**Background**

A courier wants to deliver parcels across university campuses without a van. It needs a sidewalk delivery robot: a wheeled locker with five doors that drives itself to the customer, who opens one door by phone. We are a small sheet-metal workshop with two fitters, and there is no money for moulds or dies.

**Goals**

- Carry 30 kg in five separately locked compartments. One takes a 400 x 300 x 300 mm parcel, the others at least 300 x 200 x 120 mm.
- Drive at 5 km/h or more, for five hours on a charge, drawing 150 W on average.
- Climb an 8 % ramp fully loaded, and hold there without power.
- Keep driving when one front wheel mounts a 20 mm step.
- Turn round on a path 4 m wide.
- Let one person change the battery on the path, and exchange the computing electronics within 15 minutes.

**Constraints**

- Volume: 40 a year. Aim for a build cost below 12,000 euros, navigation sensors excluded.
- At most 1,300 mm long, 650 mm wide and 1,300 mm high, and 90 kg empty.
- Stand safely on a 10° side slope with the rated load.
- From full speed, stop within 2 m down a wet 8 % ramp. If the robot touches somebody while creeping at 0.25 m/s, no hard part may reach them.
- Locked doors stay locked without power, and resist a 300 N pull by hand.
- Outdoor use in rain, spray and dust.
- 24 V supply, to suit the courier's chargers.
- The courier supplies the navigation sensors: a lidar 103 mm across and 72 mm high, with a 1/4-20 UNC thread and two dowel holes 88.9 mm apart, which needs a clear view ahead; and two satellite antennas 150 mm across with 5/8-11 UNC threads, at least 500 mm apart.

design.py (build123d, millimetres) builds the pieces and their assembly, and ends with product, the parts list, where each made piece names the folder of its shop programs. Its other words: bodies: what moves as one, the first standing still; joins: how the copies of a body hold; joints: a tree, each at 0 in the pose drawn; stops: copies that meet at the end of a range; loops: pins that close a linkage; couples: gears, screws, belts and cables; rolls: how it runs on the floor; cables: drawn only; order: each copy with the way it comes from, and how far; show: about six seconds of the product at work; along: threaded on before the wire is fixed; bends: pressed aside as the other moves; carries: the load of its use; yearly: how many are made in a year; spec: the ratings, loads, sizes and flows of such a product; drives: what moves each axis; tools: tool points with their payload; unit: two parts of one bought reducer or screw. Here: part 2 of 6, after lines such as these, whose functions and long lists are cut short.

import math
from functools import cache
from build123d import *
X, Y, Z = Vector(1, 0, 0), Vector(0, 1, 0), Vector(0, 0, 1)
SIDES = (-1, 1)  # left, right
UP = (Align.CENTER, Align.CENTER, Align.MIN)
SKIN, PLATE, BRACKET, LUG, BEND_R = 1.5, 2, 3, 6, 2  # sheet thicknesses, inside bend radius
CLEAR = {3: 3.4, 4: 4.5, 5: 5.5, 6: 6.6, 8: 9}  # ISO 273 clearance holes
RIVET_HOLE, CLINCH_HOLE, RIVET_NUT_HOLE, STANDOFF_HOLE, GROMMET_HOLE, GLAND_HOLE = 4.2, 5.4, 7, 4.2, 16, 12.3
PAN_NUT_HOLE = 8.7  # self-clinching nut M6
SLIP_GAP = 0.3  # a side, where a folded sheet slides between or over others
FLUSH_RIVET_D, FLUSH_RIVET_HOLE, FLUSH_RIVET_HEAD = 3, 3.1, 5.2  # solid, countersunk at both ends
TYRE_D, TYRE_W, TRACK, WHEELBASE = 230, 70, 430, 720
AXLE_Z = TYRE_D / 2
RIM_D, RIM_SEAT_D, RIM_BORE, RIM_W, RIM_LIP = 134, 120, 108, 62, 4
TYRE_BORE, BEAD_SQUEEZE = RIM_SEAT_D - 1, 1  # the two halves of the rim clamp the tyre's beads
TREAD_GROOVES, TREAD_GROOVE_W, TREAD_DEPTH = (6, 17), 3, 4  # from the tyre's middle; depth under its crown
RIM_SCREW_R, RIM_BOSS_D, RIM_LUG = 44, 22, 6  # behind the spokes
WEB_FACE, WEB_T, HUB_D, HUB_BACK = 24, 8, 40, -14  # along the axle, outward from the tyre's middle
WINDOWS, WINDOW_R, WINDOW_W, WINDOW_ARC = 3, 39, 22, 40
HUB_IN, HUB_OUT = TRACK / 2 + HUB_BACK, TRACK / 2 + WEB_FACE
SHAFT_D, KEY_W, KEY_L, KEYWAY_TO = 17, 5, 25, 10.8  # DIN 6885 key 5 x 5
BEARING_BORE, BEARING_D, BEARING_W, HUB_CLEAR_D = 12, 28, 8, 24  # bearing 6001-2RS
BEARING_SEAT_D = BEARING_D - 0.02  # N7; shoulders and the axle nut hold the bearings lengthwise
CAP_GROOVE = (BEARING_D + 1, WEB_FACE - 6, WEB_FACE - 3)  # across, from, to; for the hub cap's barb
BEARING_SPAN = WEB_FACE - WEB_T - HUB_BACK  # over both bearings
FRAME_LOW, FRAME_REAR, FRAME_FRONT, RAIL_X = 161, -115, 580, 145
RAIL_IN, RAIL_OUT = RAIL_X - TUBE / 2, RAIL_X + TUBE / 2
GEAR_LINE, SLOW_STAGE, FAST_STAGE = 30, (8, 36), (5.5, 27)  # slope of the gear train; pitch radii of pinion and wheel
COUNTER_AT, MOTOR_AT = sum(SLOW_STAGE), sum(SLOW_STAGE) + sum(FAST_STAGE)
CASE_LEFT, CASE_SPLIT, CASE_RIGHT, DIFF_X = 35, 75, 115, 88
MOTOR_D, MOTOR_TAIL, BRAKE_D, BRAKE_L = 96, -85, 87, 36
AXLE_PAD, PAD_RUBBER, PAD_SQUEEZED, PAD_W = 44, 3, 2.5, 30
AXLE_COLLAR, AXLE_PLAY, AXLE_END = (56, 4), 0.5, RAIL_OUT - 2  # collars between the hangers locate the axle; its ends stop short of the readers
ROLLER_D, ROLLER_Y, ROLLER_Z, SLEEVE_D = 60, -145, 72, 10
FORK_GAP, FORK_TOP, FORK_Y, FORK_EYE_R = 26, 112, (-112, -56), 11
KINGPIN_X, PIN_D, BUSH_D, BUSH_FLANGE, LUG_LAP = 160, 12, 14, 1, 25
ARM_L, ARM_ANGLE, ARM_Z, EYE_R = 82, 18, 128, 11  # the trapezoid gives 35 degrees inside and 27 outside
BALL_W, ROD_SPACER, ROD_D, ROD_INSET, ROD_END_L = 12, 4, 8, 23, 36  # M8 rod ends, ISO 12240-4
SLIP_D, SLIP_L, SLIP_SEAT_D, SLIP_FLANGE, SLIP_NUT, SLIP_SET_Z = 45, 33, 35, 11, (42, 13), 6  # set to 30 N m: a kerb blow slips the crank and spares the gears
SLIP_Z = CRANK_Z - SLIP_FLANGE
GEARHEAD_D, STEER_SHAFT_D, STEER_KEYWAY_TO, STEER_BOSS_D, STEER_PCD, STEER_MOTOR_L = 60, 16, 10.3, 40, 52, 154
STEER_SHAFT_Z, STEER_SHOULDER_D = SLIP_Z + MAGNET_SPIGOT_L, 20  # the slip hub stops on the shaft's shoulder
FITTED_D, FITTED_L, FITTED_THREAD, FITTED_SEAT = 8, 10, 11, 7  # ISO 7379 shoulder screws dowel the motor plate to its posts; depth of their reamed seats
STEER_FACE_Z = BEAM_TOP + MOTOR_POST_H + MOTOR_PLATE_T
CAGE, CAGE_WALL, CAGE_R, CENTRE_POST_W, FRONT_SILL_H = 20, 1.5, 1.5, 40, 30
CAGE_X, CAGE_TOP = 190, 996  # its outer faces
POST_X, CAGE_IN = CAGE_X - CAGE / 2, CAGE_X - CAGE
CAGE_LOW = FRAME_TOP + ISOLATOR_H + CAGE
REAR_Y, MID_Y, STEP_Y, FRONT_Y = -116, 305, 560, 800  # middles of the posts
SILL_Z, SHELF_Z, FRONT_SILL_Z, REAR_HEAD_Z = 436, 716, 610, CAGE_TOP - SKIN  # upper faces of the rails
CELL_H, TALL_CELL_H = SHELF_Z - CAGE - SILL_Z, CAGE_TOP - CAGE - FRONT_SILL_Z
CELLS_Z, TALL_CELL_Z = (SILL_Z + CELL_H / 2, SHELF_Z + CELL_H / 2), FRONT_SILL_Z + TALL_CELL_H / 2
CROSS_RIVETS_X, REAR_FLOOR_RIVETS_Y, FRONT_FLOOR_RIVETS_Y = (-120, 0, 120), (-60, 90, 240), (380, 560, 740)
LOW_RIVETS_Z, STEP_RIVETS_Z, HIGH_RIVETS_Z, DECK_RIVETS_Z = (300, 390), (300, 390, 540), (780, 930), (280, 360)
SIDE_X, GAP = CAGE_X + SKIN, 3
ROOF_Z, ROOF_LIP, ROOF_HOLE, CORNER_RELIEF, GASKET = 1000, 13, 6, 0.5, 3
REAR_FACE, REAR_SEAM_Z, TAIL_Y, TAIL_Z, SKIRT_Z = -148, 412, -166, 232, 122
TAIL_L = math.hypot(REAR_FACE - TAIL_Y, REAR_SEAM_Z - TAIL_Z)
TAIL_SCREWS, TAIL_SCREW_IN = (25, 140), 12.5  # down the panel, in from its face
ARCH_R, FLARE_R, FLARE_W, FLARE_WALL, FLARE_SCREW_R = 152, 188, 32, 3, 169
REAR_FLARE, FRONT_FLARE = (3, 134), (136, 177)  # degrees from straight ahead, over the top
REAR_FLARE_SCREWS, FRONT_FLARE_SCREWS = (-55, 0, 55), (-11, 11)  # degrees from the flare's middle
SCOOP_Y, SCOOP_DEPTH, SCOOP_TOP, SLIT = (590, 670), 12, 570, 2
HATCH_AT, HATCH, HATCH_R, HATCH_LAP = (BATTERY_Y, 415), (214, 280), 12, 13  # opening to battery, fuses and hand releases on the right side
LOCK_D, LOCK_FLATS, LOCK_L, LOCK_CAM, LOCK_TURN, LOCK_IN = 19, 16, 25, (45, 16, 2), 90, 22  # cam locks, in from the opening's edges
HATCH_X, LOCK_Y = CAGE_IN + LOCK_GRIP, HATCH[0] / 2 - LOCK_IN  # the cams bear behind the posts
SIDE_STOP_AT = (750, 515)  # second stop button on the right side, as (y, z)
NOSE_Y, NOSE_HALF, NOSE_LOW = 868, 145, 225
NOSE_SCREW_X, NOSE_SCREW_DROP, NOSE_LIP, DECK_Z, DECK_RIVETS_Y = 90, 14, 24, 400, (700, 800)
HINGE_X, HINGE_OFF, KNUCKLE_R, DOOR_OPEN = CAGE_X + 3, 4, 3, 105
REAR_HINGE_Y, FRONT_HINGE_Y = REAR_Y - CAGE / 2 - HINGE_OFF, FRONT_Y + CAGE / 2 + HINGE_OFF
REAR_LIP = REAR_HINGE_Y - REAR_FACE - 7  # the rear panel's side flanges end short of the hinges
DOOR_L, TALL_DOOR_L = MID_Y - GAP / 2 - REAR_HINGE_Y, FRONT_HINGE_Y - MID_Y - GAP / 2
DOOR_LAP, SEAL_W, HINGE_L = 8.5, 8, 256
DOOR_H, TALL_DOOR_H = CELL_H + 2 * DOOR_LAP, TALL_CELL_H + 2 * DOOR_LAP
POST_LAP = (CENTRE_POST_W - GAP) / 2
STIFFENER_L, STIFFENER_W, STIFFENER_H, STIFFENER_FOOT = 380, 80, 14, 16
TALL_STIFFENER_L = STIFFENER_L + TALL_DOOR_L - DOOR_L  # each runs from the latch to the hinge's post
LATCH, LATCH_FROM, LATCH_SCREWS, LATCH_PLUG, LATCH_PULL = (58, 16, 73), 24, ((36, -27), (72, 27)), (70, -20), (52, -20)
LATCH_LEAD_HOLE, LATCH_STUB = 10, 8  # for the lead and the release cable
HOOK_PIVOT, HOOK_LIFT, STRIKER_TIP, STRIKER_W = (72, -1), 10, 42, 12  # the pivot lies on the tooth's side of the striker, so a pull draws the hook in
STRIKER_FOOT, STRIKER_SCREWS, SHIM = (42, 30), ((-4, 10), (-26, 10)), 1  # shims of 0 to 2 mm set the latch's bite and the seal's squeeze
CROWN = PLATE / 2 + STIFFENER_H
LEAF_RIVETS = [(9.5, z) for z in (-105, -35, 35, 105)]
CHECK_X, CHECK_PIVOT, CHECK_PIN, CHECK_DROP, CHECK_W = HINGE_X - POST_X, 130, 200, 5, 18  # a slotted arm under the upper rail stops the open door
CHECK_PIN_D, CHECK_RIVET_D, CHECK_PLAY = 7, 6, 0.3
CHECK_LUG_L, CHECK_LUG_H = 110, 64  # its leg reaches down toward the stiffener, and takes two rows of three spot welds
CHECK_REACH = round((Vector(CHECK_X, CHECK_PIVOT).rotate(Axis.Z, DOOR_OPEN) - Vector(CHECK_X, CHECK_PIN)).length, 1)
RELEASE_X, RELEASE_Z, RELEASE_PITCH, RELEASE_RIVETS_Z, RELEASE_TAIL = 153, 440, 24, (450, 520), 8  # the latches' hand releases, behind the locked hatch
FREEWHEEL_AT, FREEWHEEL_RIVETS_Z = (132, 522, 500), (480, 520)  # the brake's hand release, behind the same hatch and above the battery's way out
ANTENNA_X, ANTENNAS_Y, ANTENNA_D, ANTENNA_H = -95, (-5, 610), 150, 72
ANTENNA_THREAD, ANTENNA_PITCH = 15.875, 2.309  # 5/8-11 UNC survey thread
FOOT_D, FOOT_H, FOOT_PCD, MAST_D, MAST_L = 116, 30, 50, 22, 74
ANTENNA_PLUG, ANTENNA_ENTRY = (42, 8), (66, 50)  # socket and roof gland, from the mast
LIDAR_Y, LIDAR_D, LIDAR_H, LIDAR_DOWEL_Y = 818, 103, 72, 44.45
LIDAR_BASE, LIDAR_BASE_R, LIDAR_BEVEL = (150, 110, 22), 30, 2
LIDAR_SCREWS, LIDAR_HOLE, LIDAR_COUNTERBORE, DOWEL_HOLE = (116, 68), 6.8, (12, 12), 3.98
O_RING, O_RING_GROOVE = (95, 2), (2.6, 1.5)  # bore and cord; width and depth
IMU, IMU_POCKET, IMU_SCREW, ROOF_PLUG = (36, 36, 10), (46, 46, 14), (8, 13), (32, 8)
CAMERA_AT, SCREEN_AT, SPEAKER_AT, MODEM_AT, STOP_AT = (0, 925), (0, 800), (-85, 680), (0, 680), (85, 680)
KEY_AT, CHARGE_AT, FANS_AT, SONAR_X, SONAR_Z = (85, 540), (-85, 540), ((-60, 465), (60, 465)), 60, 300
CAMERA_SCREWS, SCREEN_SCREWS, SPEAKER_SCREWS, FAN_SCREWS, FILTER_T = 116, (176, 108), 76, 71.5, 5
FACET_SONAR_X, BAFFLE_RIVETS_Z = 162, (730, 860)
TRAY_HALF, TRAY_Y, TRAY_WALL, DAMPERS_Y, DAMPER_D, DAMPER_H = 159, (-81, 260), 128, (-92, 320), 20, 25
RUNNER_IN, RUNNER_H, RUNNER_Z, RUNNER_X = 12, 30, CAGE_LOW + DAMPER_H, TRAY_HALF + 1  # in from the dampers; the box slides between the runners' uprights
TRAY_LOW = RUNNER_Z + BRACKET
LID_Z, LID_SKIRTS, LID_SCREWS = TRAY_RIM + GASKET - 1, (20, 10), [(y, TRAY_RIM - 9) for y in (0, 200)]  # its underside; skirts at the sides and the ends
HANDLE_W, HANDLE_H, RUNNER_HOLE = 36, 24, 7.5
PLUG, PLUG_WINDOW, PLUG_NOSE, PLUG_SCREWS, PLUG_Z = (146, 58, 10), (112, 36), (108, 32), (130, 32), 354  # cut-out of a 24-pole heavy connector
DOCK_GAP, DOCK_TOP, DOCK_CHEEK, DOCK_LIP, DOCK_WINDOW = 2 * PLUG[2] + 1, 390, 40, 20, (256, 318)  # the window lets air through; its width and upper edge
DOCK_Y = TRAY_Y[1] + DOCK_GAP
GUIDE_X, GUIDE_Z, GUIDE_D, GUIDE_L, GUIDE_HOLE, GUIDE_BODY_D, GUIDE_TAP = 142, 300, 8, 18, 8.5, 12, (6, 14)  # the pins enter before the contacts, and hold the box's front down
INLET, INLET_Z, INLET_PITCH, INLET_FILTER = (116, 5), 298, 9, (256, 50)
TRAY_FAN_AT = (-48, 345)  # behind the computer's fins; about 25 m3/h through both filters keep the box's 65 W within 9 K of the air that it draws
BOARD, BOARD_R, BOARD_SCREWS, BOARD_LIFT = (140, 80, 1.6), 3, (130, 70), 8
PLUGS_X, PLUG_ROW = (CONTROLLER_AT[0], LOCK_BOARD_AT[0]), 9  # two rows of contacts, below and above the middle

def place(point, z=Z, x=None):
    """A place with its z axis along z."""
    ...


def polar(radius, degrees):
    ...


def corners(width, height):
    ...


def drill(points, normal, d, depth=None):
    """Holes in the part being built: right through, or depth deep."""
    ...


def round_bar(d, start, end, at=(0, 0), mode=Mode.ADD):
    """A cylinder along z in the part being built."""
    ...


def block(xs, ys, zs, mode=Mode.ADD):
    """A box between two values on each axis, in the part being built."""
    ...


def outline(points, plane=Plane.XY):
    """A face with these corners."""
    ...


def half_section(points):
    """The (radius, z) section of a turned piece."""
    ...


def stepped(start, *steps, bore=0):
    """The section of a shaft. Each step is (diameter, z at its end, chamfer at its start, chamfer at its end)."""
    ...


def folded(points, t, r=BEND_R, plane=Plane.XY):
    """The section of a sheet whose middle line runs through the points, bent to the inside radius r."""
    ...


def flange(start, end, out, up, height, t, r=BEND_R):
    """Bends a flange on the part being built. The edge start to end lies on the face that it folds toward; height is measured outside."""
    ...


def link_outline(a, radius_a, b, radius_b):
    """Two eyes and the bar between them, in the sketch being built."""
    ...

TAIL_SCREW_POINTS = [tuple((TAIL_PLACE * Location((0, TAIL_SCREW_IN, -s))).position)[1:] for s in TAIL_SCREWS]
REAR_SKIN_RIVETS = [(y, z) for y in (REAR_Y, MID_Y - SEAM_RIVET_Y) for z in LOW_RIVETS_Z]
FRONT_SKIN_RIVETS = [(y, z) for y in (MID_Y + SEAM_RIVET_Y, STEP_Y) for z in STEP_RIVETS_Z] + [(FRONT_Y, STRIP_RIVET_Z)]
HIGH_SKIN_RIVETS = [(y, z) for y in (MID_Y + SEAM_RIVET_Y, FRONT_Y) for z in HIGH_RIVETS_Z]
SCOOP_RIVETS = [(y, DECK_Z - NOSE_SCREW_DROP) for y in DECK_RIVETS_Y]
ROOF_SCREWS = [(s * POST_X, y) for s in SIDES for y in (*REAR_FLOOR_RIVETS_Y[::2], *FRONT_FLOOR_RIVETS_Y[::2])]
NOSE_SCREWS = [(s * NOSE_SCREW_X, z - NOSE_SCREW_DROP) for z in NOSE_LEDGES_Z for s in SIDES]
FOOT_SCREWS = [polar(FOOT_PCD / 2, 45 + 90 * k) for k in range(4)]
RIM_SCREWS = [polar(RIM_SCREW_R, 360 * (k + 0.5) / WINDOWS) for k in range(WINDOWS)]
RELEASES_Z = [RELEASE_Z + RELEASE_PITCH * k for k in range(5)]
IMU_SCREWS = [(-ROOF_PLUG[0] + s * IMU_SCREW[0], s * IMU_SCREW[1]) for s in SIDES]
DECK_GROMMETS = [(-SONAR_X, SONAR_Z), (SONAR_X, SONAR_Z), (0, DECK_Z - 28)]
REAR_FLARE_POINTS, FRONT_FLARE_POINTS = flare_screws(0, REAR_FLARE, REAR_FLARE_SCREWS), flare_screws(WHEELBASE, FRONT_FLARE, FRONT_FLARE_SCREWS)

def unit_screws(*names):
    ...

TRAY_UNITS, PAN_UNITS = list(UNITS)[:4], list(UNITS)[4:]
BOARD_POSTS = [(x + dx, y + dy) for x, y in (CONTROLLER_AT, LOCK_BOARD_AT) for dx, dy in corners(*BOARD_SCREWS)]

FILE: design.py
def make_splash_deck():
    """Closes the front wheel well, and carries the scoops and the foot of the nose; origin on its upper face."""
    rear, front, side = STEP_Y + CAGE / 2 + SKIN + BEND_R, NOSE_Y - 2 * SKIN - BEND_R, CAGE_X - SCOOP_DEPTH - SKIN - BEND_R
    lip, tip = (SCOOP_Y[1] + 8, NOSE_Y - 44), NOSE_HALF - 8
    half = [(CAGE_X - 2, rear), (CAGE_X - 2, SCOOP_Y[0] - 5), (side - 4, SCOOP_Y[1] - 10), (side, lip[0]), (side, lip[1]), (tip, front)]
    with BuildPart() as deck:
        extrude(outline([*half, *[(-x, y) for x, y in reversed(half)]]), SKIN, dir=-Z)
        flange((2 - CAGE_X, rear, -SKIN), (CAGE_X - 2, rear, -SKIN), -Y, -Z, DECK_Z - CAGE_LOW - CAGE, SKIN)
        flange((-tip, front, -SKIN), (tip, front, -SKIN), Y, -Z, NOSE_LIP, SKIN)
        for s in SIDES:
            flange((s * side, lip[0], -SKIN), (s * side, lip[1], -SKIN), X * s, -Z, NOSE_LIP, SKIN)
        wall = STEP_Y + CAGE / 2
        drill([(s * POST_X, wall, z - DECK_Z) for s in SIDES for z in DECK_RIVETS_Z], Y, RIVET_HOLE, 5)
        drill([(x, wall, z - DECK_Z) for x, z in DECK_GROMMETS], Y, GROMMET_HOLE, 5)
        drill([(0, y, z - DECK_Z) for y, z in SCOOP_RIVETS], X, RIVET_HOLE)
        drill([(s * NOSE_SCREW_X, NOSE_Y, -NOSE_SCREW_DROP) for s in SIDES], Y, CLINCH_HOLE, 5)
    return deck.part


def make_nose_bracket():
    """Origin: under the middle of a front cross tube."""
    front, half = NOSE_Y - 1.5 * SKIN - FRONT_Y, CROSS_RIVETS_X[-1] + 10
    with BuildPart() as bracket:
        extrude(folded([(1 - CAGE / 2, -SKIN / 2), (front, -SKIN / 2), (front, -NOSE_LIP)], SKIN, plane=Plane.YZ), half, both=True)
        drill([(x, 0, 0) for x in CROSS_RIVETS_X], Z, RIVET_HOLE)
        drill([(s * ROOF_PLUG[0], LIDAR_Y + ROOF_PLUG[1] - FRONT_Y, 0) for s in SIDES], Z, GROMMET_HOLE)
        drill([(s * NOSE_SCREW_X, 0, -NOSE_SCREW_DROP) for s in SIDES], Y, CLINCH_HOLE)
    return bracket.part


def make_nose_baffle():
    """On the right front post's inner face; it closes the nose behind the tall door's hinge."""
    post, facet_y = FRONT_Y + CAGE / 2 + 1, NOSE_Y + NOSE_HALF - CAGE_IN - 3
    low, high = FRONT_SILL_Z + 1, CAGE_TOP - CAGE - 1
    with BuildPart() as baffle:
        with BuildSketch(Plane.YZ):
            Polygon((FRONT_Y - 8, low), (post, low), (post, SCOOP_TOP + SLIT), (facet_y, SCOOP_TOP + SLIT), (facet_y, CAGE_TOP), (post, CAGE_TOP), (post, high), (FRONT_Y - 8, high), align=None)
        extrude(amount=-SKIN)
        drill([(0, FRONT_Y, z) for z in BAFFLE_RIVETS_Z], X, RIVET_HOLE)
    return baffle.part


def make_release_bracket():
    """On the right centre post's front face."""
    with BuildPart() as bracket:
        with BuildSketch(Plane.XZ):
            with Locations((RELEASE_X - 12, RELEASES_Z[2])):
                RectangleRounded(CAGE_X - 1 - RELEASE_X + 12, len(RELEASES_Z) * RELEASE_PITCH, 4, align=(Align.MIN, Align.CENTER))
        extrude(amount=-SKIN)
        drill([(RELEASE_X, 0, z) for z in RELEASES_Z], Y, 8.2)
        drill([(POST_X, 0, z) for z in RELEASE_RIVETS_Z], Y, RIVET_HOLE)
    return bracket.part


def make_freewheel_bracket():
    """An angle on the right step post's rear face; the handle faces the hatch."""
    (x, y, z), post = FREEWHEEL_AT, STEP_Y - CAGE / 2 - SKIN / 2
    with BuildPart() as bracket:
        extrude(folded([(CAGE_X - 1, post), (x - SKIN / 2, post), (x - SKIN / 2, y - 16)], SKIN, plane=Plane.XY.offset(z)), 35, both=True)
        drill([FREEWHEEL_AT], X, 12.2)
        drill([(POST_X, post, at) for at in FREEWHEEL_RIVETS_Z], Y, RIVET_HOLE)
    return bracket.part


# ======== Electronics box and its dock


def plug_cutouts(z):
    """The windows and screw holes of both docking connectors."""
    with BuildSketch() as cutouts:
        with Locations(*[(x, z) for x in PLUGS_X]):
            Rectangle(*PLUG_WINDOW)
            with Locations(*corners(*PLUG_SCREWS)):
                Circle(CLEAR[4] / 2)
    return cutouts.sketch


def make_electronics_tray():
    """A deep box with closed corners, whose seams are filled with sealant. Air enters under its plugs and leaves by a fan at the rear, each way through a filter."""
    inset = PLATE + BEND_R
    half, rear, front = TRAY_HALF - inset, TRAY_Y[0] + inset, TRAY_Y[1] - inset
    with BuildPart() as tray:
        block((-half, half), (rear, front), (0, PLATE))
        for s, y, end in zip(SIDES, (rear, front), TRAY_Y):
            flange((s * half, rear, PLATE), (s * half, front, PLATE), X * s, Z, TRAY_WALL, PLATE)
            flange((-half, y, PLATE), (half, y, PLATE), Y * s, Z, TRAY_WALL, PLATE)
            block((s * (TRAY_HALF - PLATE), s * TRAY_HALF), TRAY_Y, (inset + 1, TRAY_WALL))
            block((PLATE + 0.2 - TRAY_HALF, TRAY_HALF - PLATE - 0.2), (end - s * PLATE, end), (inset + 1, TRAY_WALL))
        with BuildSketch(Plane.XZ.offset(-TRAY_Y[1])):
            add(plug_cutouts(PLUG_Z - TRAY_LOW))
            with Locations((0, INLET_Z - TRAY_LOW)), GridLocations(INLET_FILTER[0] / 2, INLET_PITCH, 2, 5):
                SlotOverall(*INLET)
            with Locations(*[(s * GUIDE_X, GUIDE_Z - TRAY_LOW) for s in SIDES]):
                Circle(GUIDE_HOLE / 2)
        extrude(amount=PLATE, mode=Mode.SUBTRACT)
        with BuildSketch(Plane.XZ.offset(-TRAY_Y[0])):
            with Locations((TRAY_FAN_AT[0], TRAY_FAN_AT[1] - TRAY_LOW)):
                for k in range(-3, 4):
                    with Locations((0, 10 * k)):
                        SlotOverall(75 - 3 * k * k, 7)
                with Locations(*corners(FAN_SCREWS, FAN_SCREWS)):
                    Circle(CLEAR[4] / 2)
        extrude(amount=-PLATE, mode=Mode.SUBTRACT)
        drill([(0, y, z - TRAY_LOW) for y, z in LID_SCREWS], X, CLINCH_HOLE)
        drill([(*p, 0) for p in unit_screws(*TRAY_UNITS)], Z, CLEAR[4])
        drill([(*p, 0) for p in BOARD_POSTS], Z, STANDOFF_HOLE)
    return tray.part


def make_tray_runner():
    """An angle on two dampers, along which the box slides; origin midway between them."""
    span, upright = DAMPERS_Y[1] - DAMPERS_Y[0], RUNNER_X - RAIL_X + BRACKET / 2
    with BuildPart() as runner:
        extrude(folded([(-RUNNER_IN, BRACKET / 2), (upright, BRACKET / 2), (upright, RUNNER_H)], BRACKET, BRACKET, Plane.XZ), span / 2 + RUNNER_IN, both=True)
        drill([(0, s * span / 2, 0) for s in SIDES], Z, RUNNER_HOLE)
    return runner.part


def make_dock_plate():
    """Carries the sockets in which the robot's leads end; its cheeks stand between the runners' uprights."""
    inset, (width, lintel) = PLATE + BEND_R, DOCK_WINDOW
    half, low, high, front = RUNNER_X - inset, TRAY_LOW + inset, DOCK_TOP - inset, DOCK_Y + PLATE
    with BuildPart() as dock:
        with BuildSketch(Plane.XZ.offset(-front)):
            with Locations((0, low)):
                Rectangle(2 * half, high - low, align=(Align.CENTER, Align.MIN))
                RectangleRounded(width, 2 * (lintel - low), 8, mode=Mode.SUBTRACT)
            add(plug_cutouts(PLUG_Z), mode=Mode.SUBTRACT)
        extrude(amount=PLATE)
        flange((1 - half, front, high), (half - 1, front, high), Z, Y, DOCK_LIP, PLATE)
        for s in SIDES:
            flange((s * half, front, low), (s * half, front, high), X * s, Y, DOCK_CHEEK, PLATE)
        drill([(s * GUIDE_X, front, GUIDE_Z) for s in SIDES], Y, CLEAR[6])
    return dock.part


def make_guide_pin():
    """Its shoulder stops the box with the plugs home."""
    r, body, tip = GUIDE_D / 2, GUIDE_BODY_D / 2, DOCK_GAP + GUIDE_L
    with BuildPart() as pin:
        revolve(half_section([(0, 0), (body - 0.4, 0), (body, 0.4), (body, DOCK_GAP - 0.4), (body - 0.4, DOCK_GAP), (r, DOCK_GAP), (r, tip - 5), (r - 2, tip), (0, tip)]), Axis.Z)
        drill([(0, 0, 0)], -Z, *GUIDE_TAP)
    return pin.part


def make_tray_handle():
    """A channel across the box's rear wall: the box is pulled out by its lip, and held by two screws through its floor."""
    wall, lip, floor = TRAY_Y[0] - PLATE / 2, TRAY_Y[0] - HANDLE_W + PLATE / 2, PLATE / 2
    with BuildPart() as handle:
        extrude(folded([(wall, HANDLE_H), (wall, floor), (lip, floor), (lip, HANDLE_H)], PLATE, plane=Plane.YZ), TRAY_HALF - BRACKET, both=True)
        drill([(s * RAIL_X, DAMPERS_Y[0], 0) for s in SIDES], Z, RUNNER_HOLE)
    return handle.part


def make_tray_filter():
    with BuildPart() as pad:
        with BuildSketch():
            RectangleRounded(*INLET_FILTER, 4)
        extrude(amount=FILTER_T)
    return pad.part


def make_tray_lid():
    """Origin on its underside; its skirts overlap the tray's walls."""
    inset = BEND_R - SLIP_GAP
    half, rear, front = TRAY_HALF - inset, TRAY_Y[0] + inset, TRAY_Y[1] - inset
    with BuildPart() as lid:
        block((-half, half), (rear, front), (0, SKIN))
        for s, y in zip(SIDES, (rear, front)):
            flange((s * half, rear, 0), (s * half, front, 0), X * s, -Z, LID_SKIRTS[0], SKIN)
            flange((-half, y, 0), (half, y, 0), Y * s, -Z, LID_SKIRTS[1], SKIN)
        drill([(0, y, z - LID_Z) for y, z in LID_SCREWS], X, CLEAR[4])
    return lid.part


def make_lid_gasket():
    width, length = 2 * TRAY_HALF - 1, TRAY_Y[1] - TRAY_Y[0] - 1
    with BuildPart() as gasket:
        with BuildSketch():
            with Locations((0, sum(TRAY_Y) / 2)):
                Rectangle(width, length)
                Rectangle(width - 2 * SEAL_W, length - 2 * SEAL_W, mode=Mode.SUBTRACT)
        extrude(amount=-GASKET)
    return gasket.part


def make_circuit_board():
    """The vehicle controller and the lock board share one outline."""
    with BuildPart() as board:
        with BuildSketch():
            RectangleRounded(*BOARD[:2], BOARD_R)
        extrude(amount=BOARD[2])
        drill([(*p, 0) for p in corners(*BOARD_SCREWS)], Z, 3.2)
    return board.part


# ======== Skins


def make_rear_skin():
    """Below the rear doors; one piece serves both sides."""
    seam, top, lean = MID_Y - GAP / 2, CELLS_Z[0] - DOOR_H / 2 - GAP, SKIN + BEND_R
    step = REAR_HINGE_Y - 6
    with BuildPart() as skin:
        with BuildSketch(Plane.YZ):
            Polygon((TAIL_Y + lean, TAIL_Z), (0, TAIL_Z), (0, SKIRT_Z), (seam, SKIRT_Z), (seam, top), (step, top), (step, REAR_SEAM_Z), (REAR_FACE + lean, REAR_SEAM_Z), align=None)
            with Locations((0, AXLE_Z)):
                Circle(ARCH_R, mode=Mode.SUBTRACT)
        extrude(amount=SKIN / 2, both=True)
        drill([(0, *p) for p in REAR_SKIN_RIVETS], X, RIVET_HOLE)
        drill([(0, *p) for p in TAIL_SCREW_POINTS + REAR_FLARE_POINTS], X, CLEAR[4])
    return skin.part


def front_skin(side, top, rivets):
    """The front half of a side. Under a slit it is joggled inward, which makes the scoop over the wheel."""
    seam, slit, front = MID_Y + GAP / 2, SCOOP_Y[0] - 8, NOSE_Y + NOSE_HALF - SIDE_X - 1
    end = front + SCOOP_DEPTH
    edge = front if side < 0 else FRONT_Y + CAGE / 2
    with BuildPart() as skin:
        with BuildSketch(Plane.YZ):
            Polygon((seam, SKIRT_Z), (slit, SKIRT_Z), (slit, SCOOP_TOP + SLIT), (edge, SCOOP_TOP + SLIT), (edge, top), (seam, top), align=None)
        extrude(amount=SKIN / 2, both=True)
        joggle = [(0, slit), (0, SCOOP_Y[0]), (-side * SCOOP_DEPTH, SCOOP_Y[1]), (-side * SCOOP_DEPTH, end)]
        extrude(folded(joggle, SKIN, plane=Plane.XY.offset(SKIRT_Z)), SCOOP_TOP - SKIRT_Z, dir=Z)
        drill([(0, slit, SCOOP_TOP + SLIT / 2)], X, SLIT)
        drill([(0, WHEELBASE, AXLE_Z)], X, 2 * ARCH_R)
        block((-CAGE, CAGE), (WHEELBASE, NOSE_Y), (0, NOSE_LOW), Mode.SUBTRACT)
        drill([(0, *p) for p in rivets + SCOOP_RIVETS], X, RIVET_HOLE)
        drill([(0, *p) for p in FRONT_FLARE_POINTS], X, CLEAR[4])
        if side > 0:
            with BuildSketch(Plane.YZ):
                with Locations(HATCH_AT):
                    RectangleRounded(*HATCH, HATCH_R)
            extrude(amount=SKIN, both=True, mode=Mode.SUBTRACT)
            drill([(0, *SIDE_STOP_AT)], X, 22.3)
    return skin.part


def make_left_front_skin():
    return front_skin(-1, CAGE_TOP, FRONT_SKIN_RIVETS + HIGH_SKIN_RIVETS)


def make_right_front_skin():
    return front_skin(1, TALL_CELL_Z - TALL_DOOR_H / 2 - GAP, FRONT_SKIN_RIVETS)


def lock_holes():
    """The double-D holes of both cam locks, in the part being built."""
    with BuildSketch(Plane.YZ) as holes:
        with Locations(*[(s * LOCK_Y, 0) for s in SIDES]):
            Circle(LOCK_D / 2 + 0.1)
        Rectangle(HATCH[0], LOCK_FLATS + 0.2, mode=Mode.INTERSECT)
    extrude(holes.sketch, 2 * SKIN, dir=-X, mode=Mode.SUBTRACT)


def make_side_hatch():
    """Origin in the middle of its outer face."""
    with BuildPart() as hatch:
        with BuildSketch(Plane.YZ):
            RectangleRounded(*(size + 2 * HATCH_LAP for size in HATCH), HATCH_R)
        extrude(amount=-SKIN)
        lock_holes()
    return hatch.part


def make_hatch_liner():
    """A shallow tray that stiffens the hatch and centres it in the opening."""
    (half, top), back, depth = (size / 2 - 0.5 - SKIN - BEND_R for size in HATCH), -2 * SKIN, 15
    with BuildPart() as liner:
        block((back, -SKIN), (-half, half), (-top, top))
        for s in SIDES:
            flange((back, s * half, HATCH_R - HATCH[1] / 2), (back, s * half, HATCH[1] / 2 - HATCH_R), Y * s, -X, depth, SKIN)
            flange((back, HATCH_R - HATCH[0] / 2, s * top), (back, HATCH[0] / 2 - HATCH_R, s * top), Z * s, -X, depth, SKIN)
        lock_holes()
    return liner.part


def make_hatch_seal():
    with BuildPart() as seal:
        with BuildSketch(Plane.YZ.offset(-SKIN)):
            RectangleRounded(*(size + 2 * HATCH_LAP - 4 for size in HATCH), HATCH_R)
            RectangleRounded(*(size + 4 for size in HATCH), HATCH_R, mode=Mode.SUBTRACT)
        extrude(amount=-GASKET)
    return seal.part


def make_rear_panel():
    """Origin on its outer face. Its top and bottom flanges are riveted out of sight."""
    inset = SKIN + BEND_R
    half, low, high, lip = SIDE_X - inset, SILL_Z - CAGE - SKIN + inset, REAR_HEAD_Z + SKIN - inset, CAGE_IN - 2
    with BuildPart() as panel:
        block((-half, half), (0, SKIN), (low, high))
        for s, z in zip(SIDES, (low, high)):
            flange((s * half, SKIN, low), (s * half, SKIN, high), X * s, Y, REAR_LIP, SKIN)
            flange((-lip, SKIN, z), (lip, SKIN, z), Z * s, Y, REAR_Y - REAR_FACE + 9, SKIN)
        drill([(x, REAR_Y - REAR_FACE, low) for x in CROSS_RIVETS_X], Z, RIVET_HOLE)
    return panel.part


def make_service_panel():
    """The leaning lower rear panel; origin at the middle of its upper outer edge."""
    inset = SKIN + BEND_R
    half, low = CAGE_X - SLIP_GAP - inset, inset - TAIL_L
    with BuildPart() as panel:
        block((-half, half), (0, SKIN), (low, 0))
        for s in SIDES:
            flange((s * half, SKIN, low), (s * half, SKIN, 0), X * s, Y, TAIL_SCREW_IN + 8, SKIN)
        flange((-half, SKIN, low), (half, SKIN, low), -Z, Y, 14, SKIN)
        drill([(0, TAIL_SCREW_IN, -s) for s in TAIL_SCREWS], X, CLINCH_HOLE)
    return panel.part


def facet(side):
    """The place of the ultrasonic sensor on one of the nose's corner facets."""
    return place((side * FACET_SONAR_X, NOSE_Y + NOSE_HALF - FACET_SONAR_X, SONAR_Z), X * side + Y, Z)


def make_nose():
    """The front panel with its two corner facets"""
    half, face = NOSE_HALF - SKIN / 2 * math.tan(math.pi / 8), NOSE_Y - SKIN / 2
    with BuildPart() as nose:
        for reach, low in ((SIDE_X - 1, SCOOP_TOP + SLIT), (SIDE_X - 1 - SCOOP_DEPTH, NOSE_LOW)):
            back = face - (reach - half)
            extrude(folded([(-reach, back), (-half, face), (half, face), (reach, back)], SKIN, plane=Plane.XY.offset(low)), CAGE_TOP - low, dir=Z)
        with BuildSketch(Plane.XZ.offset(-NOSE_Y)):
            with Locations(CAMERA_AT):
                SlotOverall(96, 22)
            with Locations(SCREEN_AT):
                RectangleRounded(156, 90, 2)
            with Locations(SPEAKER_AT):
                for k in range(-2, 3):
                    with Locations((0, 9 * k)):
                        SlotOverall(54 - 4 * k * k, 4)
            with Locations(*FANS_AT):
                for k in range(-3, 4):
                    with Locations((0, 9 * k)):
                        SlotOverall(72 - 3 * k * k, 5)
            for d, points in (
                (22.3, [STOP_AT, KEY_AT]), (20.2, [CHARGE_AT]), (12.2, [MODEM_AT]), (18.2, [(s * SONAR_X, SONAR_Z) for s in SIDES]),
                (CLEAR[4], NOSE_SCREWS + CAMERA_HOLES + SCREEN_HOLES + SPEAKER_HOLES + FAN_HOLES),
            ):
                with Locations(*points):
                    Circle(d / 2)
        extrude(amount=SKIN, mode=Mode.SUBTRACT)
        with Locations(*[facet(s) for s in SIDES]):
            Hole(18.2 / 2, 2 * SKIN)
    return nose.part


CAMERA_HOLES = [(CAMERA_AT[0] + s * CAMERA_SCREWS / 2, CAMERA_AT[1]) for s in SIDES]
SCREEN_HOLES = [(SCREEN_AT[0] + x, SCREEN_AT[1] + z) for x, z in corners(*SCREEN_SCREWS)]
SPEAKER_HOLES = [(SPEAKER_AT[0] + s * SPEAKER_SCREWS / 2, SPEAKER_AT[1]) for s in SIDES]
FAN_HOLES = [(x + dx, z + dz) for x, z in FANS_AT for dx, dz in corners(FAN_SCREWS, FAN_SCREWS)]


def make_camera_window():
    with BuildPart() as window:
        with BuildSketch():
            SlotOverall(CAMERA_SCREWS + 24, 34)
        extrude(amount=BRACKET)
        drill([(s * CAMERA_SCREWS / 2, 0, 0) for s in SIDES], Z, CLEAR[4] + 0.5)
    return window.part


def make_fan_filter():
    with BuildPart() as pad:
        with BuildSketch():
            RectangleRounded(86, 86, 4)
        extrude(amount=FILTER_T)
        drill([(*p, 0) for p in corners(FAN_SCREWS, FAN_SCREWS)], Z, 8)  # for the spacers
    return pad.part


def make_roof():
    """Origin on its upper face; its lips overlap the skins."""
    inset = BEND_R - 0.5  # of the bends' start from the skins' outer faces
    side, rear, front = SIDE_X - inset, REAR_FACE + inset, NOSE_Y - inset
    tip = NOSE_HALF - inset * math.tan(math.pi / 8)
    half = [(side, rear), (side, front - (side - tip)), (tip, front)]
    points = [Vector(x, y, -PLATE) for x, y in (*half, *[(-x, y) for x, y in reversed(half)])]
    with BuildPart() as roof:
        extrude(outline(points), PLATE, dir=Z)
        for a, b in zip(points, points[1:] + points[:1]):
            way = (b - a).normalized()
            flange(a + way * CORNER_RELIEF, b - way * CORNER_RELIEF, way.cross(Z), -Z, ROOF_LIP, PLATE)
        drill([(*p, 0) for p in ROOF_SCREWS], Z, ROOF_HOLE, 2 * PLATE)
        drill([(ANTENNA_X + dx, y + dy, 0) for y in ANTENNAS_Y for dx, dy in FOOT_SCREWS], Z, CLEAR[5])
        drill([(ANTENNA_X + ANTENNA_ENTRY[0], y + ANTENNA_ENTRY[1], 0) for y in ANTENNAS_Y], Z, GLAND_HOLE)
        drill([(x, LIDAR_Y + y, 0) for x, y in corners(*LIDAR_SCREWS)], Z, CLEAR[5])
        drill([(s * ROOF_PLUG[0], LIDAR_Y + ROOF_PLUG[1], 0) for s in SIDES], Z, 12)
        drill([(0, LIDAR_Y, 0)], Z, 12)  # lets the lidar be changed while its base stays sealed on
    return roof.part


def make_roof_gasket():
    with BuildPart() as gasket:
        block((1 - CAGE / 2, CAGE / 2 - 1), (REAR_Y - CAGE / 2, FRONT_Y + CAGE / 2), (0, GASKET))
        drill([(0, y, 0) for x, y in ROOF_SCREWS if x > 0], Z, 10.5)
    return gasket.part

def make_roof_end_gasket():
    """Closes the frame of the side gaskets at the rear and the front."""
    with BuildPart() as gasket:
        block((-CAGE_IN - 1, CAGE_IN + 1), (1 - CAGE / 2, CAGE / 2 - 1), (0, GASKET))
        drill([(x, 0, 0) for x in CROSS_RIVETS_X], Z, 8.5)  # for the rear panel's rivets
    return gasket.part


def flare(span, screws):
    """A hollow arch moulding about z, symmetric about x, with bosses for tapping screws; z = 0 lies on the skin."""
    half, inner = (span[1] - span[0]) / 2, ARCH_R
    with BuildPart() as part:
        for wall, mode in ((0, Mode.ADD), (FLARE_WALL, Mode.SUBTRACT)):
            end = half - math.degrees(wall / inner)
            with BuildSketch(Plane.XZ.rotated((0, 0, -end))) as section:
                Polygon((inner + wall, 0), (FLARE_R - wall, 0), (FLARE_R - 6 - wall, FLARE_W - wall), (inner + wall, FLARE_W - wall), align=None)
                fillet(section.vertices().group_by(Axis.Y)[-1].sort_by(Axis.X)[-1], 16 - wall)
                fillet(section.vertices().group_by(Axis.Y)[-1].sort_by(Axis.X)[0], 4 - wall)
            revolve(axis=Axis.Z, revolution_arc=2 * end, mode=mode)
        for angle in screws:
            round_bar(11, 0, FLARE_W - 2, polar(FLARE_SCREW_R, angle))
        drill([(*polar(FLARE_SCREW_R, angle), 0) for angle in screws], Z, 3.3, 15)
    return part.part


def make_rear_flare():
    return flare(REAR_FLARE, REAR_FLARE_SCREWS)


def make_front_flare():
    return flare(FRONT_FLARE, FRONT_FLARE_SCREWS)


# ======== Doors


def leaf_rivet_holes(face, way):
    """Holes for the rivets between door and hinge, countersunk in the face at x that looks along way."""
    with Locations(*[place((face, y, z), way) for y, z in LEAF_RIVETS]):
        CounterSinkHole(FLUSH_RIVET_HOLE / 2, FLUSH_RIVET_HEAD / 2, PLATE, 90)


def door_plate(length, height):
    with BuildPart() as door:
        with BuildSketch(Plane.YZ):
            with Locations((KNUCKLE_R + 0.5, 0)):
                RectangleRounded(length - KNUCKLE_R - 0.5, height, 3, align=(Align.MIN, Align.CENTER))
        extrude(amount=PLATE / 2, both=True)
        leaf_rivet_holes(-PLATE / 2, -X)
    return door.part


def make_door():
    return door_plate(DOOR_L, DOOR_H)


def make_tall_door():
    return door_plate(TALL_DOOR_L, TALL_DOOR_H)


def door_seal(length, opening):
    """A closed frame of soft EPDM sponge, 3 kPa when squeezed from 3 to 2."""
    start, end = HINGE_OFF + CAGE, length - POST_LAP
    with BuildPart() as seal:
        with BuildSketch(Plane.YZ.offset(PLATE / 2)):
            with Locations(((start + end) / 2, 0)):
                Rectangle(end - start + 2 * SEAL_W, opening + 2 * SEAL_W)
                Rectangle(end - start, opening, mode=Mode.SUBTRACT)
        extrude(amount=GASKET)
    return seal.part


def make_door_seal():
    return door_seal(DOOR_L, CELL_H)


def make_tall_door_seal():
    return door_seal(TALL_DOOR_L, TALL_CELL_H)


def door_stiffener(length):
    """A top hat; origin in the middle of the latch's plane."""
    foot, crown = (PLATE + SKIN) / 2, CROWN - SKIN / 2
    half = [(foot, STIFFENER_W / 2 + STIFFENER_FOOT), (foot, STIFFENER_W / 2), (crown, STIFFENER_W / 2)]
    with BuildPart() as hat:
        extrude(folded([*half, *[(x, -z) for x, z in reversed(half)]], SKIN, plane=Plane.XZ.offset(-STRIKER_W / 2)), length, dir=-Y)
        drill([(crown, y, z) for y, z in STRIKER_SCREWS], X, CLINCH_HOLE, 2 * SKIN)
    return hat.part


def make_door_stiffener():
    return door_stiffener(STIFFENER_L)


def make_tall_door_stiffener():
    return door_stiffener(TALL_STIFFENER_L)


def make_striker():
    foot, (width, height) = CROWN + SHIM + PLATE / 2, STRIKER_FOOT
    with BuildPart() as striker:
        extrude(folded([(foot, height), (foot, 0), (STRIKER_TIP, 0)], PLATE, plane=Plane.XZ.offset(-STRIKER_W / 2)), width, dir=-Y)
        taper = [(LATCH_FROM + 2, -width), (LATCH_FROM + 2, -STRIKER_W), (LATCH_FROM + 8, -STRIKER_W / 2), (STRIKER_TIP, -STRIKER_W / 2), (STRIKER_TIP, -width)]
        extrude(outline(taper), PLATE, both=True, mode=Mode.SUBTRACT)
        block((STRIKER_TIP - 14, STRIKER_TIP - 3), (-3.5, 3.5), (-PLATE, PLATE), Mode.SUBTRACT)  # the hook's window
        drill([(foot, y, z) for y, z in STRIKER_SCREWS], X, CLEAR[4] + 0.5)
    return striker.part


def make_striker_shim():
    width, height = STRIKER_FOOT
    with BuildPart() as shim:
        block((CROWN, CROWN + SHIM), (STRIKER_W / 2 - width, STRIKER_W / 2), (PLATE, height))
        drill([(CROWN, y, z) for y, z in STRIKER_SCREWS], X, CLEAR[4] + 0.5)
    return shim.part


def make_latch_spacer():
    """Holds the latch off its wall, so that the striker swings past the wall's edge."""
    depth, thick, height = LATCH
    with BuildPart() as spacer:
        block((LATCH_FROM, LATCH_FROM + depth), (thick / 2, thick / 2 + PLATE), (-height / 2, height / 2))
        drill([(x, 0, z) for x, z in LATCH_SCREWS], Y, CLEAR[4])
        drill([(x, 0, z) for x, z in (LATCH_PLUG, LATCH_PULL)], Y, LATCH_LEAD_HOLE)
    return spacer.part


def make_check_lug():
    """An angle on the door; origin on top of its ledge, at the arm's pivot."""
    leg = PLATE - CHECK_X
    with BuildPart() as lug:
        extrude(folded([(leg, -CHECK_LUG_H), (leg, -PLATE / 2), (CHECK_W / 2, -PLATE / 2)], PLATE, plane=Plane.XZ), CHECK_LUG_L / 2, both=True)
        drill([(0, 0, 0)], Z, RIVET_HOLE)
    return lug.part


def make_check_arm():
    """Origin on the lug's ledge; the pin meets the slot's far end when the door stands open."""
    near, far = CHECK_PIN - CHECK_PIVOT - CHECK_PIN_D, CHECK_REACH + CHECK_PIN_D / 2
    with BuildPart() as arm:
        with BuildSketch(Plane.XY.offset(CHECK_PLAY)):
            with Locations((CHECK_REACH / 2, 0)):
                SlotCenterToCenter(CHECK_REACH, CHECK_W)
            with Locations(((near + far) / 2, 0)):
                SlotOverall(far - near, CHECK_PIN_D + CHECK_PLAY, mode=Mode.SUBTRACT)
            Circle((CHECK_RIVET_D + CHECK_PLAY) / 2, mode=Mode.SUBTRACT)
        extrude(amount=PLATE)
    return arm.part


# ======== Roof gear


def make_antenna_foot():
    with BuildPart() as foot:
        revolve(half_section([(6, 0), (FOOT_D / 2 - 1, 0), (FOOT_D / 2, 1), (FOOT_D / 2, 8), (FOOT_D / 2 - 3, 11), (17, 22), (17, FOOT_H - 1), (16, FOOT_H), (6, FOOT_H)]), Axis.Z)
        drill([(*p, 0) for p in FOOT_SCREWS], Z, 5, 11)
    return foot.part


def make_antenna_mast():
    with BuildPart() as mast:
        revolve(stepped(-20, (12, -3.5, 1, 0), (9.5, 0, 0, 0), (MAST_D, MAST_L, 0.5, 0.5), (12.6, MAST_L + 4.5, 0, 0), (ANTENNA_THREAD, MAST_L + 18, 0, 1.5)), Axis.Z)
    return mast.part


def make_lidar_base():
    length, width, height = LIDAR_BASE
    with BuildPart() as base:
        with BuildSketch():
            RectangleRounded(length, width, LIDAR_BASE_R)
        extrude(amount=height)
        chamfer(base.edges().group_by(Axis.Z)[-1], LIDAR_BEVEL)
        with BuildSketch():
            with Locations((-ROOF_PLUG[0], 0)):
                RectangleRounded(*IMU_POCKET[:2], 6)  # for the inertial unit
        extrude(amount=IMU_POCKET[2], mode=Mode.SUBTRACT)
        drill([(0, 0, 0)], Z, LIDAR_HOLE)  # 1/4-20 UNC screw of the lidar
        drill([(0, 0, 0)], Z, *LIDAR_COUNTERBORE)
        drill([(*ROOF_PLUG, 0)], Z, 12)
        drill([(*p, 0) for p in IMU_SCREWS], Z, 3)
        drill([(*p, 0) for p in corners(*LIDAR_SCREWS)], Z, 5, 12)
        drill([(0, s * LIDAR_DOWEL_Y, height) for s in SIDES], Z, DOWEL_HOLE, 6)
        revolve(stepped(height - O_RING_GROOVE[1], (O_RING[0] + 2 * O_RING_GROOVE[0], height, 0, 0), bore=O_RING[0]), Axis.Z, mode=Mode.SUBTRACT)
    return base.part


# ======== Standard fasteners

ACROSS_FLATS = {4: 7, 6: 10, 8: 13, 10: 16, 12: 18}


def hexagon(across, start, end, mode=Mode.ADD):
    with BuildSketch(Plane.XY.offset(start)) as section:
        RegularPolygon(across / 2, 6, major_radius=False)
    extrude(section.sketch, end - start, mode=mode)


@cache
def make_hex_bolt(d, length):
    with BuildPart() as bolt:
        hexagon(ACROSS_FLATS[d], 0, round(0.665 * d, 1))
        round_bar(d, -length, 0)
    return bolt.part


@cache
def make_cap_screw(d, length):
    with BuildPart() as screw:
        revolve(stepped(-length, (d, 0, 0.1 * d, 0), (1.5 * d + 1, d, 0, 0.1 * d)), Axis.Z)
        hexagon(0.8 * d, 0.45 * d, d, Mode.SUBTRACT)
    return screw.part


@cache
def make_button_screw(d, length):
    head = {3: 5.7, 4: 7.6, 5: 9.5, 6: 10.5}[d] / 2
    with BuildPart() as screw:
        revolve(half_section([(0, -length), (d / 2, -length), (d / 2, 0), (head, 0), (head, 0.1 * d), (0.8 * head, 0.35 * d), (0.45 * head, 0.55 * d), (0, 0.55 * d)]), Axis.Z)
        hexagon(0.62 * d, 0.2 * d, d, Mode.SUBTRACT)
    return screw.part


def make_security_screw(d, length):
    """A button head with a pin in its socket, which only the maker's bit fits."""
    with BuildPart() as screw:
        add(make_button_screw(d, length))
        round_bar(0.25 * d, 0, 0.5 * d)
    return screw.part


def make_check_pin():
    shoulder = CHECK_DROP - 1
    with BuildPart() as screw:
        revolve(stepped(-13, (5, 0, 0.5, 0), (CHECK_PIN_D, shoulder, 0, 0), (11, shoulder + 3, 0, 0.5)), Axis.Z)
        hexagon(3, shoulder, shoulder + 3, Mode.SUBTRACT)
    return screw.part


def make_fitted_screw():
    """Origin under its head."""
    with BuildPart() as screw:
        revolve(stepped(-FITTED_L - FITTED_THREAD, (6, -FITTED_L - 2.6, 0.6, 0), (4.6, -FITTED_L, 0, 0), (FITTED_D - 0.02, 0, 0.3, 0), (13, 5.5, 0, 0.5)), Axis.Z)
        hexagon(4, 2.2, 5.5, Mode.SUBTRACT)
    return screw.part


@cache
def make_set_screw(d, length):
    with BuildPart() as screw:
        revolve(stepped(-length, (d, 0, 0.1 * d, 0)), Axis.Z)
        hexagon(d / 2, -0.45 * d, 0, Mode.SUBTRACT)
    return screw.part


def make_tapping_screw(d, length):
    with BuildPart() as screw:
        revolve(half_section([(0, -length), (0.1 * d, -length), (d / 2, 0.8 * d - length), (d / 2, 0), (0.95 * d, 0), (0.95 * d, 0.48 * d), (0.62 * d, 0.82 * d), (0, 0.82 * d)]), Axis.Z)
    return screw.part


@cache
def make_locknut(d):
    body, top = {4: (3.2, 5), 6: (5.2, 7), 8: (6.8, 9.2), 10: (8.4, 11.4), 12: (10.8, 14.4)}[d]
    with BuildPart() as nut:
        hexagon(ACROSS_FLATS[d], 0, body)
        round_bar(0.92 * ACROSS_FLATS[d], body, top)
        drill([(0, 0, 0)], Z, d)
    return nut.part


@cache
def make_thin_nut(d, across=None, height=None):
    with BuildPart() as nut:
        hexagon(across or ACROSS_FLATS[d], 0, height or d / 2)
        drill([(0, 0, 0)], Z, d)
    return nut.part


@cache
def make_washer(bore, d, t):
    with BuildPart() as washer:
        revolve(stepped(0, (d, t, 0, 0), bore=bore), Axis.Z)
    return washer.part


def make_blind_rivet():
    """4 x 8 with a dome head, as set through two sheets."""
    back = -2 * SKIN
    with BuildPart() as rivet:
        revolve(half_section([(0, back - 4.5), (2.1, back - 4.5), (2.9, back - 1.5), (2.9, back), (2, back), (2, 0), (4, 0), (4, 0.4), (2.6, 1.2), (1.2, 1.4), (1.2, 0.8), (0, 0.8)]), Axis.Z)
    return rivet.part


def make_flush_rivet():
    """As set through a door and its hinge leaf."""
    r, head, grip = FLUSH_RIVET_D / 2, FLUSH_RIVET_HEAD / 2, PLATE + SKIN
    with BuildPart() as rivet:
        revolve(half_section([(0, -grip), (head, -grip), (r, head - r - grip), (r, r - head), (head, 0), (0, 0)]), Axis.Z)
    return rivet.part


def make_check_rivet():
    """A shoulder rivet, as set in the lug."""
    shoulder = PLATE + 2 * CHECK_PLAY
    with BuildPart() as rivet:
        revolve(stepped(-PLATE - 1.5, (6.5, -PLATE, 0.8, 0), (4, 0, 0, 0), (CHECK_RIVET_D, shoulder, 0, 0), (10, shoulder + 1.2, 0, 0.5)), Axis.Z)
    return rivet.part


def make_rivet_nut():
    with BuildPart() as nut:
        revolve(stepped(-12, (6.9, 0, 0.4, 0), (10, 1, 0, 0), bore=5), Axis.Z)
        drill([(0, 0, 1)], Z, 5.6, 7.5)  # the neck that folds
    return nut.part


def make_clinch_nut(d):
    shank, body, height = {4: (CLINCH_HOLE, 7.9, 2), 6: (PAN_NUT_HOLE, 11, 4)}[d]
    with BuildPart() as nut:
        revolve(stepped(-0.9, (shank, 0, 0, 0), (body, height, 0, 0), bore=d), Axis.Z)
    return nut.part


def make_cable_gland():
    with BuildPart() as gland:
        revolve(half_section([(0, -8), (6, -8), (6, 5.5), (8.35, 5.5), (8.35, 16), (7.9, 18), (6, 22), (0, 22)]), Axis.Z)
        hexagon(15, 0, 3.5)
        drill([(0, 0, 0)], Z, 6.5)
    return gland.part


def make_o_ring():
    with BuildPart() as ring:
        Torus(sum(O_RING) / 2, O_RING[1] / 2)
    return ring.part


def make_insert():
    with BuildPart() as insert:
        revolve(stepped(-8, (6, 0, 0, 0), bore=5), Axis.Z)
    return insert.part


def make_standoff():
    with BuildPart() as standoff:
        revolve(stepped(0, (STANDOFF_HOLE, PLATE + BOARD_LIFT, 0, 0), bore=3), Axis.Z)
    return standoff.part


def make_dowel():
    with BuildPart() as dowel:
        revolve(stepped(0, (4, 10, 0.4, 0.4)), Axis.Z)
    return dowel.part


def make_lidar_screw():
    with BuildPart() as screw:
        revolve(stepped(-16, (6.35, 0, 0.6, 0), (9.5, 6.35, 0, 0.6)), Axis.Z)
        hexagon(4.76, 3, 6.35, Mode.SUBTRACT)
    return screw.part


def key_shape(width, length, start, middle, mode=Mode.ADD):
    """A round-ended key, or its seat, on the +x side of a shaft along z."""
    with BuildSketch(Plane.YZ.offset(start)) as slot:
        with Locations((0, middle)):
            SlotOverall(length, width, rotation=90)
    extrude(slot.sketch, width, dir=X, mode=mode)


WHEEL_KEY = (KEY_W, KEY_L, SHAFT_D / 2 - 3, (HUB_IN + HUB_OUT) / 2)
STEER_KEY = (KEY_W, KEY_L, STEER_SHAFT_D / 2 - 3, (STEER_SHAFT_Z + SLIP_Z + SLIP_L) / 2 - STEER_FACE_Z)


def make_key(sizes):
    with BuildPart() as key:
        key_shape(*sizes)
    return key.part


def make_grommet():
    lip, bore = 21, 12
    with BuildPart() as grommet:
        revolve(stepped(-SKIN - 2, (lip, -SKIN, 0, 0), (GROMMET_HOLE, 0, 0, 0), (lip, 2, 0, 0), bore=bore), Axis.Z)
        for d, r in ((lip, 0.8), (bore, 0.4)):
            fillet([edge for edge in grommet.edges().filter_by(GeomType.CIRCLE) if abs(edge.radius - d / 2) < 0.01], r)
    return grommet.part


# ======== Bought running gear


def make_tyre():
    seat, well, side, tread = TYRE_BORE / 2, RIM_W / 2 - RIM_LIP, TYRE_W / 2, TYRE_D / 2
    lip, bead = RIM_D / 2 + 0.3, well + BEAD_SQUEEZE
    with BuildPart() as tyre:
        with BuildSketch(Plane.XZ):
            with BuildLine():
                Polyline((seat, 0), (seat, bead), (lip, bead), (lip, well + 3))
                ThreePointArc((lip, well + 3), (lip + 20, side), (tread - 14, side - 4))
                ThreePointArc((tread - 14, side - 4), (tread - 5, side - 12), (tread - 1.2, side - 22))
                RadiusArc((tread - 1.2, side - 22), (tread, 0), 71)
                mirror(about=Plane.XZ)
            make_face()
            with Locations(*[(tread, s * z) for s in SIDES for z in TREAD_GROOVES]):
                Rectangle(2 * TREAD_DEPTH, TREAD_GROOVE_W, mode=Mode.SUBTRACT)
        revolve(axis=Axis.Z)
    return tyre.part


def rim_barrel(side):
    """Half of the tyre's seat with its lip, in the part being built; z points out of the wheel."""
    edge, well, seat, bore = RIM_W / 2, RIM_W / 2 - RIM_LIP, RIM_SEAT_D / 2, RIM_BORE / 2
    points = [(bore, 0), (bore, edge - 4), (bore + 4, edge), (RIM_D / 2 - 1, edge), (RIM_D / 2, edge - 1), (RIM_D / 2, well), (seat, well), (seat, 2), (seat - 1, 0)]
    revolve(half_section([(r, side * z) for r, z in points]), Axis.Z)


def rim_body():
    """The outer half that front and rear rims share, in the part being built."""
    bore, web = RIM_BORE / 2, WEB_FACE - WEB_T
    rim_barrel(1)
    revolve(half_section([(0, WEB_FACE), (bore - 3, WEB_FACE), (bore, WEB_FACE + 3), (bore, web), (HUB_D / 2, web), (HUB_D / 2, HUB_BACK), (0, HUB_BACK)]), Axis.Z)
    with BuildSketch(Plane.XY.offset(WEB_FACE)) as windows:
        for k in range(WINDOWS):
            SlotArc(Edge.make_circle(WINDOW_R, start_angle=-WINDOW_ARC / 2, end_angle=WINDOW_ARC / 2).rotate(Axis.Z, 360 * k / WINDOWS), WINDOW_W)
    extrude(windows.sketch, WEB_T, dir=-Z, mode=Mode.SUBTRACT)
    for at in RIM_SCREWS:
        round_bar(RIM_BOSS_D, 0, web, at)
    drill([(*p, 0) for p in RIM_SCREWS], Z, 8, web + 2)


def make_rear_rim():
    with BuildPart() as rim:
        rim_body()
        revolve(half_section([(0, HUB_BACK), (SHAFT_D / 2 + 0.5, HUB_BACK), (SHAFT_D / 2, HUB_BACK + 0.5), (SHAFT_D / 2, WEB_FACE), (0, WEB_FACE)]), Axis.Z, mode=Mode.SUBTRACT)
        block((0, KEYWAY_TO), (-KEY_W / 2, KEY_W / 2), (HUB_BACK, WEB_FACE), Mode.SUBTRACT)
    return rim.part


def make_front_rim():
    seat, clear, inner, outer = BEARING_SEAT_D / 2, HUB_CLEAR_D / 2, HUB_BACK + BEARING_W, HUB_BACK + BEARING_SPAN - BEARING_W
    with BuildPart() as rim:
        rim_body()
        revolve(half_section([(0, HUB_BACK), (seat + 0.5, HUB_BACK), (seat, HUB_BACK + 0.5), (seat, inner), (clear, inner), (clear, outer), (seat, outer),
                              (seat, WEB_FACE - 0.5), (seat + 0.5, WEB_FACE), (0, WEB_FACE)]), Axis.Z, mode=Mode.SUBTRACT)
        round_bar(*CAP_GROOVE, mode=Mode.SUBTRACT)
    return rim.part


def make_rim_ring():
    """The inner half of every rim."""
    with BuildPart() as ring:
        rim_barrel(-1)
        for at in RIM_SCREWS:
            round_bar(RIM_BOSS_D, -RIM_LUG, 0, at)
        drill([(*p, 0) for p in RIM_SCREWS], Z, 8.4)
    return ring.part


def make_hub_cap():
    skirt, barb = BEARING_D / 2 - 0.05, CAP_GROOVE[0] / 2 - 0.1
    with BuildPart() as cap:
        revolve(half_section([(skirt - 1.5, -6), (skirt - 0.3, -6), (barb, -4), (barb, -3.6), (skirt, -3.1), (skirt, 0), (18, 0), (17, 5), (12, 10), (0, 12),
                              (0, 10.5), (11.3, 8.6), (15.6, 4.3), (16.2, 1.5), (skirt - 1.5, 1.5)]), Axis.Z)
        with Locations((0, 0, -6)), PolarLocations(0, 4, angular_range=180):
            Box(2 * BEARING_D, 2, 6, align=UP, mode=Mode.SUBTRACT)  # slits part the skirt into eight fingers
    return cap.part


def make_bearing_inner():
    with BuildPart() as ring:
        revolve(stepped(0, (17.1, BEARING_W, 0, 0), bore=BEARING_BORE), Axis.Z)
    return ring.part


def shielded_ring(bore, d, width):
    """A bearing whose shields lie a little below its outer ring."""
    with BuildPart() as ring:
        revolve(stepped(0, (d, width, 0.3, 0.3), bore=bore), Axis.Z)
        drill([(0, 0, 0), (0, 0, width)], Z, 0.87 * d, 0.3)
    return ring.part


def make_bearing_outer():
    return shielded_ring(17.2, BEARING_D, BEARING_W)


def make_flanged_bush():
    with BuildPart() as bush:
        revolve(stepped(BUSH_FLANGE - 12, (BUSH_D + 0.04, 0, 0.5, 0), (20, BUSH_FLANGE, 0, 0), bore=PIN_D + 0.04), Axis.Z)
    return bush.part


def make_roller():
    with BuildPart() as roller:
        Cylinder(ROLLER_D / 2, FORK_GAP - 4)
        fillet(roller.edges().filter_by(GeomType.CIRCLE), 7)
        Cylinder(9, FORK_GAP - 1)
        drill([(0, 0, 0)], Z, SLEEVE_D + 0.1)
    return roller.part


def make_rod_end():
    """The ball's bore runs along z, the shank along x."""
    with BuildPart() as eye:
        Cylinder(EYE_R, 9)
        with Locations(place((0, 0, 0), X, Y)):
            with Locations((0, 0, 9.5)):
                Cylinder(6.25, ROD_END_L - 9.5, align=UP)
        with BuildSketch(Plane.YZ.offset(ROD_END_L - 5)):
            RegularPolygon(7, 6, major_radius=False)
        extrude(amount=5)
        drill([(ROD_END_L, 0, 0)], X, ROD_D, 16)
        Sphere(7.97, mode=Mode.SUBTRACT)
    return eye.part


def make_rod_end_ball():
    with BuildPart() as ball:
        Sphere(7.94)
        Box(2 * EYE_R, 2 * EYE_R, BALL_W, mode=Mode.INTERSECT)
        drill([(0, 0, 0)], Z, ROD_D)
    return ball.part


def make_mount_plate(d, thread, depth):
    """The tapped end plate of a rubber mount."""
    with BuildPart() as plate:
        revolve(stepped(0, (d, 2, 0, 0), (thread + 4, depth, 0, 0), bore=thread), Axis.Z)
    return plate.part


def make_mount_stud(d, thread, length):
    """The end plate of a rubber mount with its stud."""
    with BuildPart() as plate:
        revolve(stepped(-length, (thread, 0, 0.15 * thread, 0), (d, 2, 0, 0)), Axis.Z)
    return plate.part


def make_mount_rubber(d, top, thread=0, depth=0, ends=()):
    with BuildPart() as rubber:
        round_bar(d, 2, top)
        if ends:
            drill([(0, 0, z) for z in ends], Z, thread + 4, depth)
    return rubber.part


# ---- The transaxle. z runs along the axle to the right, x along the gear train.

MOTOR_FACE, CASE_WALL = CASE_LEFT - 4, 6
OUTER_BEARING_X, SEAL_X = AXLE_END - 17.5, AXLE_END - 7.5
LEAD_WAY = Vector(*polar(1, 20), 0)  # of the motor's and the brake's leads
MOTOR_LEAD, BRAKE_LEAD = (Vector(MOTOR_AT, 0, z) + LEAD_WAY * (d / 2 + 6) for z, d in ((-60, MOTOR_D), (MOTOR_TAIL - 24, BRAKE_D)))
BRAKE_LEVER, BRAKE_ANCHOR = (Vector(MOTOR_AT, 70, z) for z in (MOTOR_TAIL - BRAKE_L + 5, MOTOR_TAIL - 12))  # ends of the release cable's wire and sheath


def gear_case(side, face, inner_bearing, counter_bearing):
    """One die-cast half with its axle tube, collar and square mounting pad."""
    collar = side * (RAIL_IN - AXLE_PLAY)
    with BuildPart() as case:
        with BuildSketch(Plane.XY.offset(CASE_SPLIT)):
            link_outline((0, 0), 44, (MOTOR_AT, 0), 40)
        extrude(amount=face - CASE_SPLIT)
        with BuildSketch(Plane.XY.offset(CASE_SPLIT)):
            with Locations((20, 45), (20, -45), (MOTOR_AT, 42), (MOTOR_AT, -42), (-46, 0), (MOTOR_AT + 42, 0)):
                Circle(6)  # lugs of the case screws
        extrude(amount=side * 12)
        round_bar(32, *sorted((face, side * RAIL_IN)))
        round_bar(42, *sorted((face, face + side * 11)))
        if side < 0:
            round_bar(MOTOR_D, MOTOR_FACE, face, (MOTOR_AT, 0))
        else:
            round_bar(30, face, face + 4, (COUNTER_AT, 0))
        for width, reach in ((AXLE_COLLAR[0], -side * AXLE_COLLAR[1]), (AXLE_PAD, side * AXLE_END - collar)):
            with BuildSketch(Plane.XY.offset(collar)):
                RectangleRounded(width, width, 5, rotation=-GEAR_LINE)
            extrude(amount=reach)
        with BuildSketch(Plane.XY.offset(CASE_SPLIT)):
            link_outline((0, 0), 39, (MOTOR_AT, 0), 35)
        extrude(amount=face - side * CASE_WALL - CASE_SPLIT, mode=Mode.SUBTRACT)
        drill([(0, 0, 0)], Z, 22)
        round_bar(35, *sorted((CASE_SPLIT, inner_bearing)), mode=Mode.SUBTRACT)
        round_bar(35, *sorted((side * OUTER_BEARING_X, side * AXLE_END)), mode=Mode.SUBTRACT)
        round_bar(22, *sorted((CASE_SPLIT, counter_bearing)), (COUNTER_AT, 0), Mode.SUBTRACT)
        if side < 0:
            drill([(MOTOR_AT, 0, face)], Z, 13, 10)
    return case.part


def make_left_gear_case():
    return gear_case(-1, CASE_LEFT, CASE_LEFT - 6, CASE_LEFT - 1)
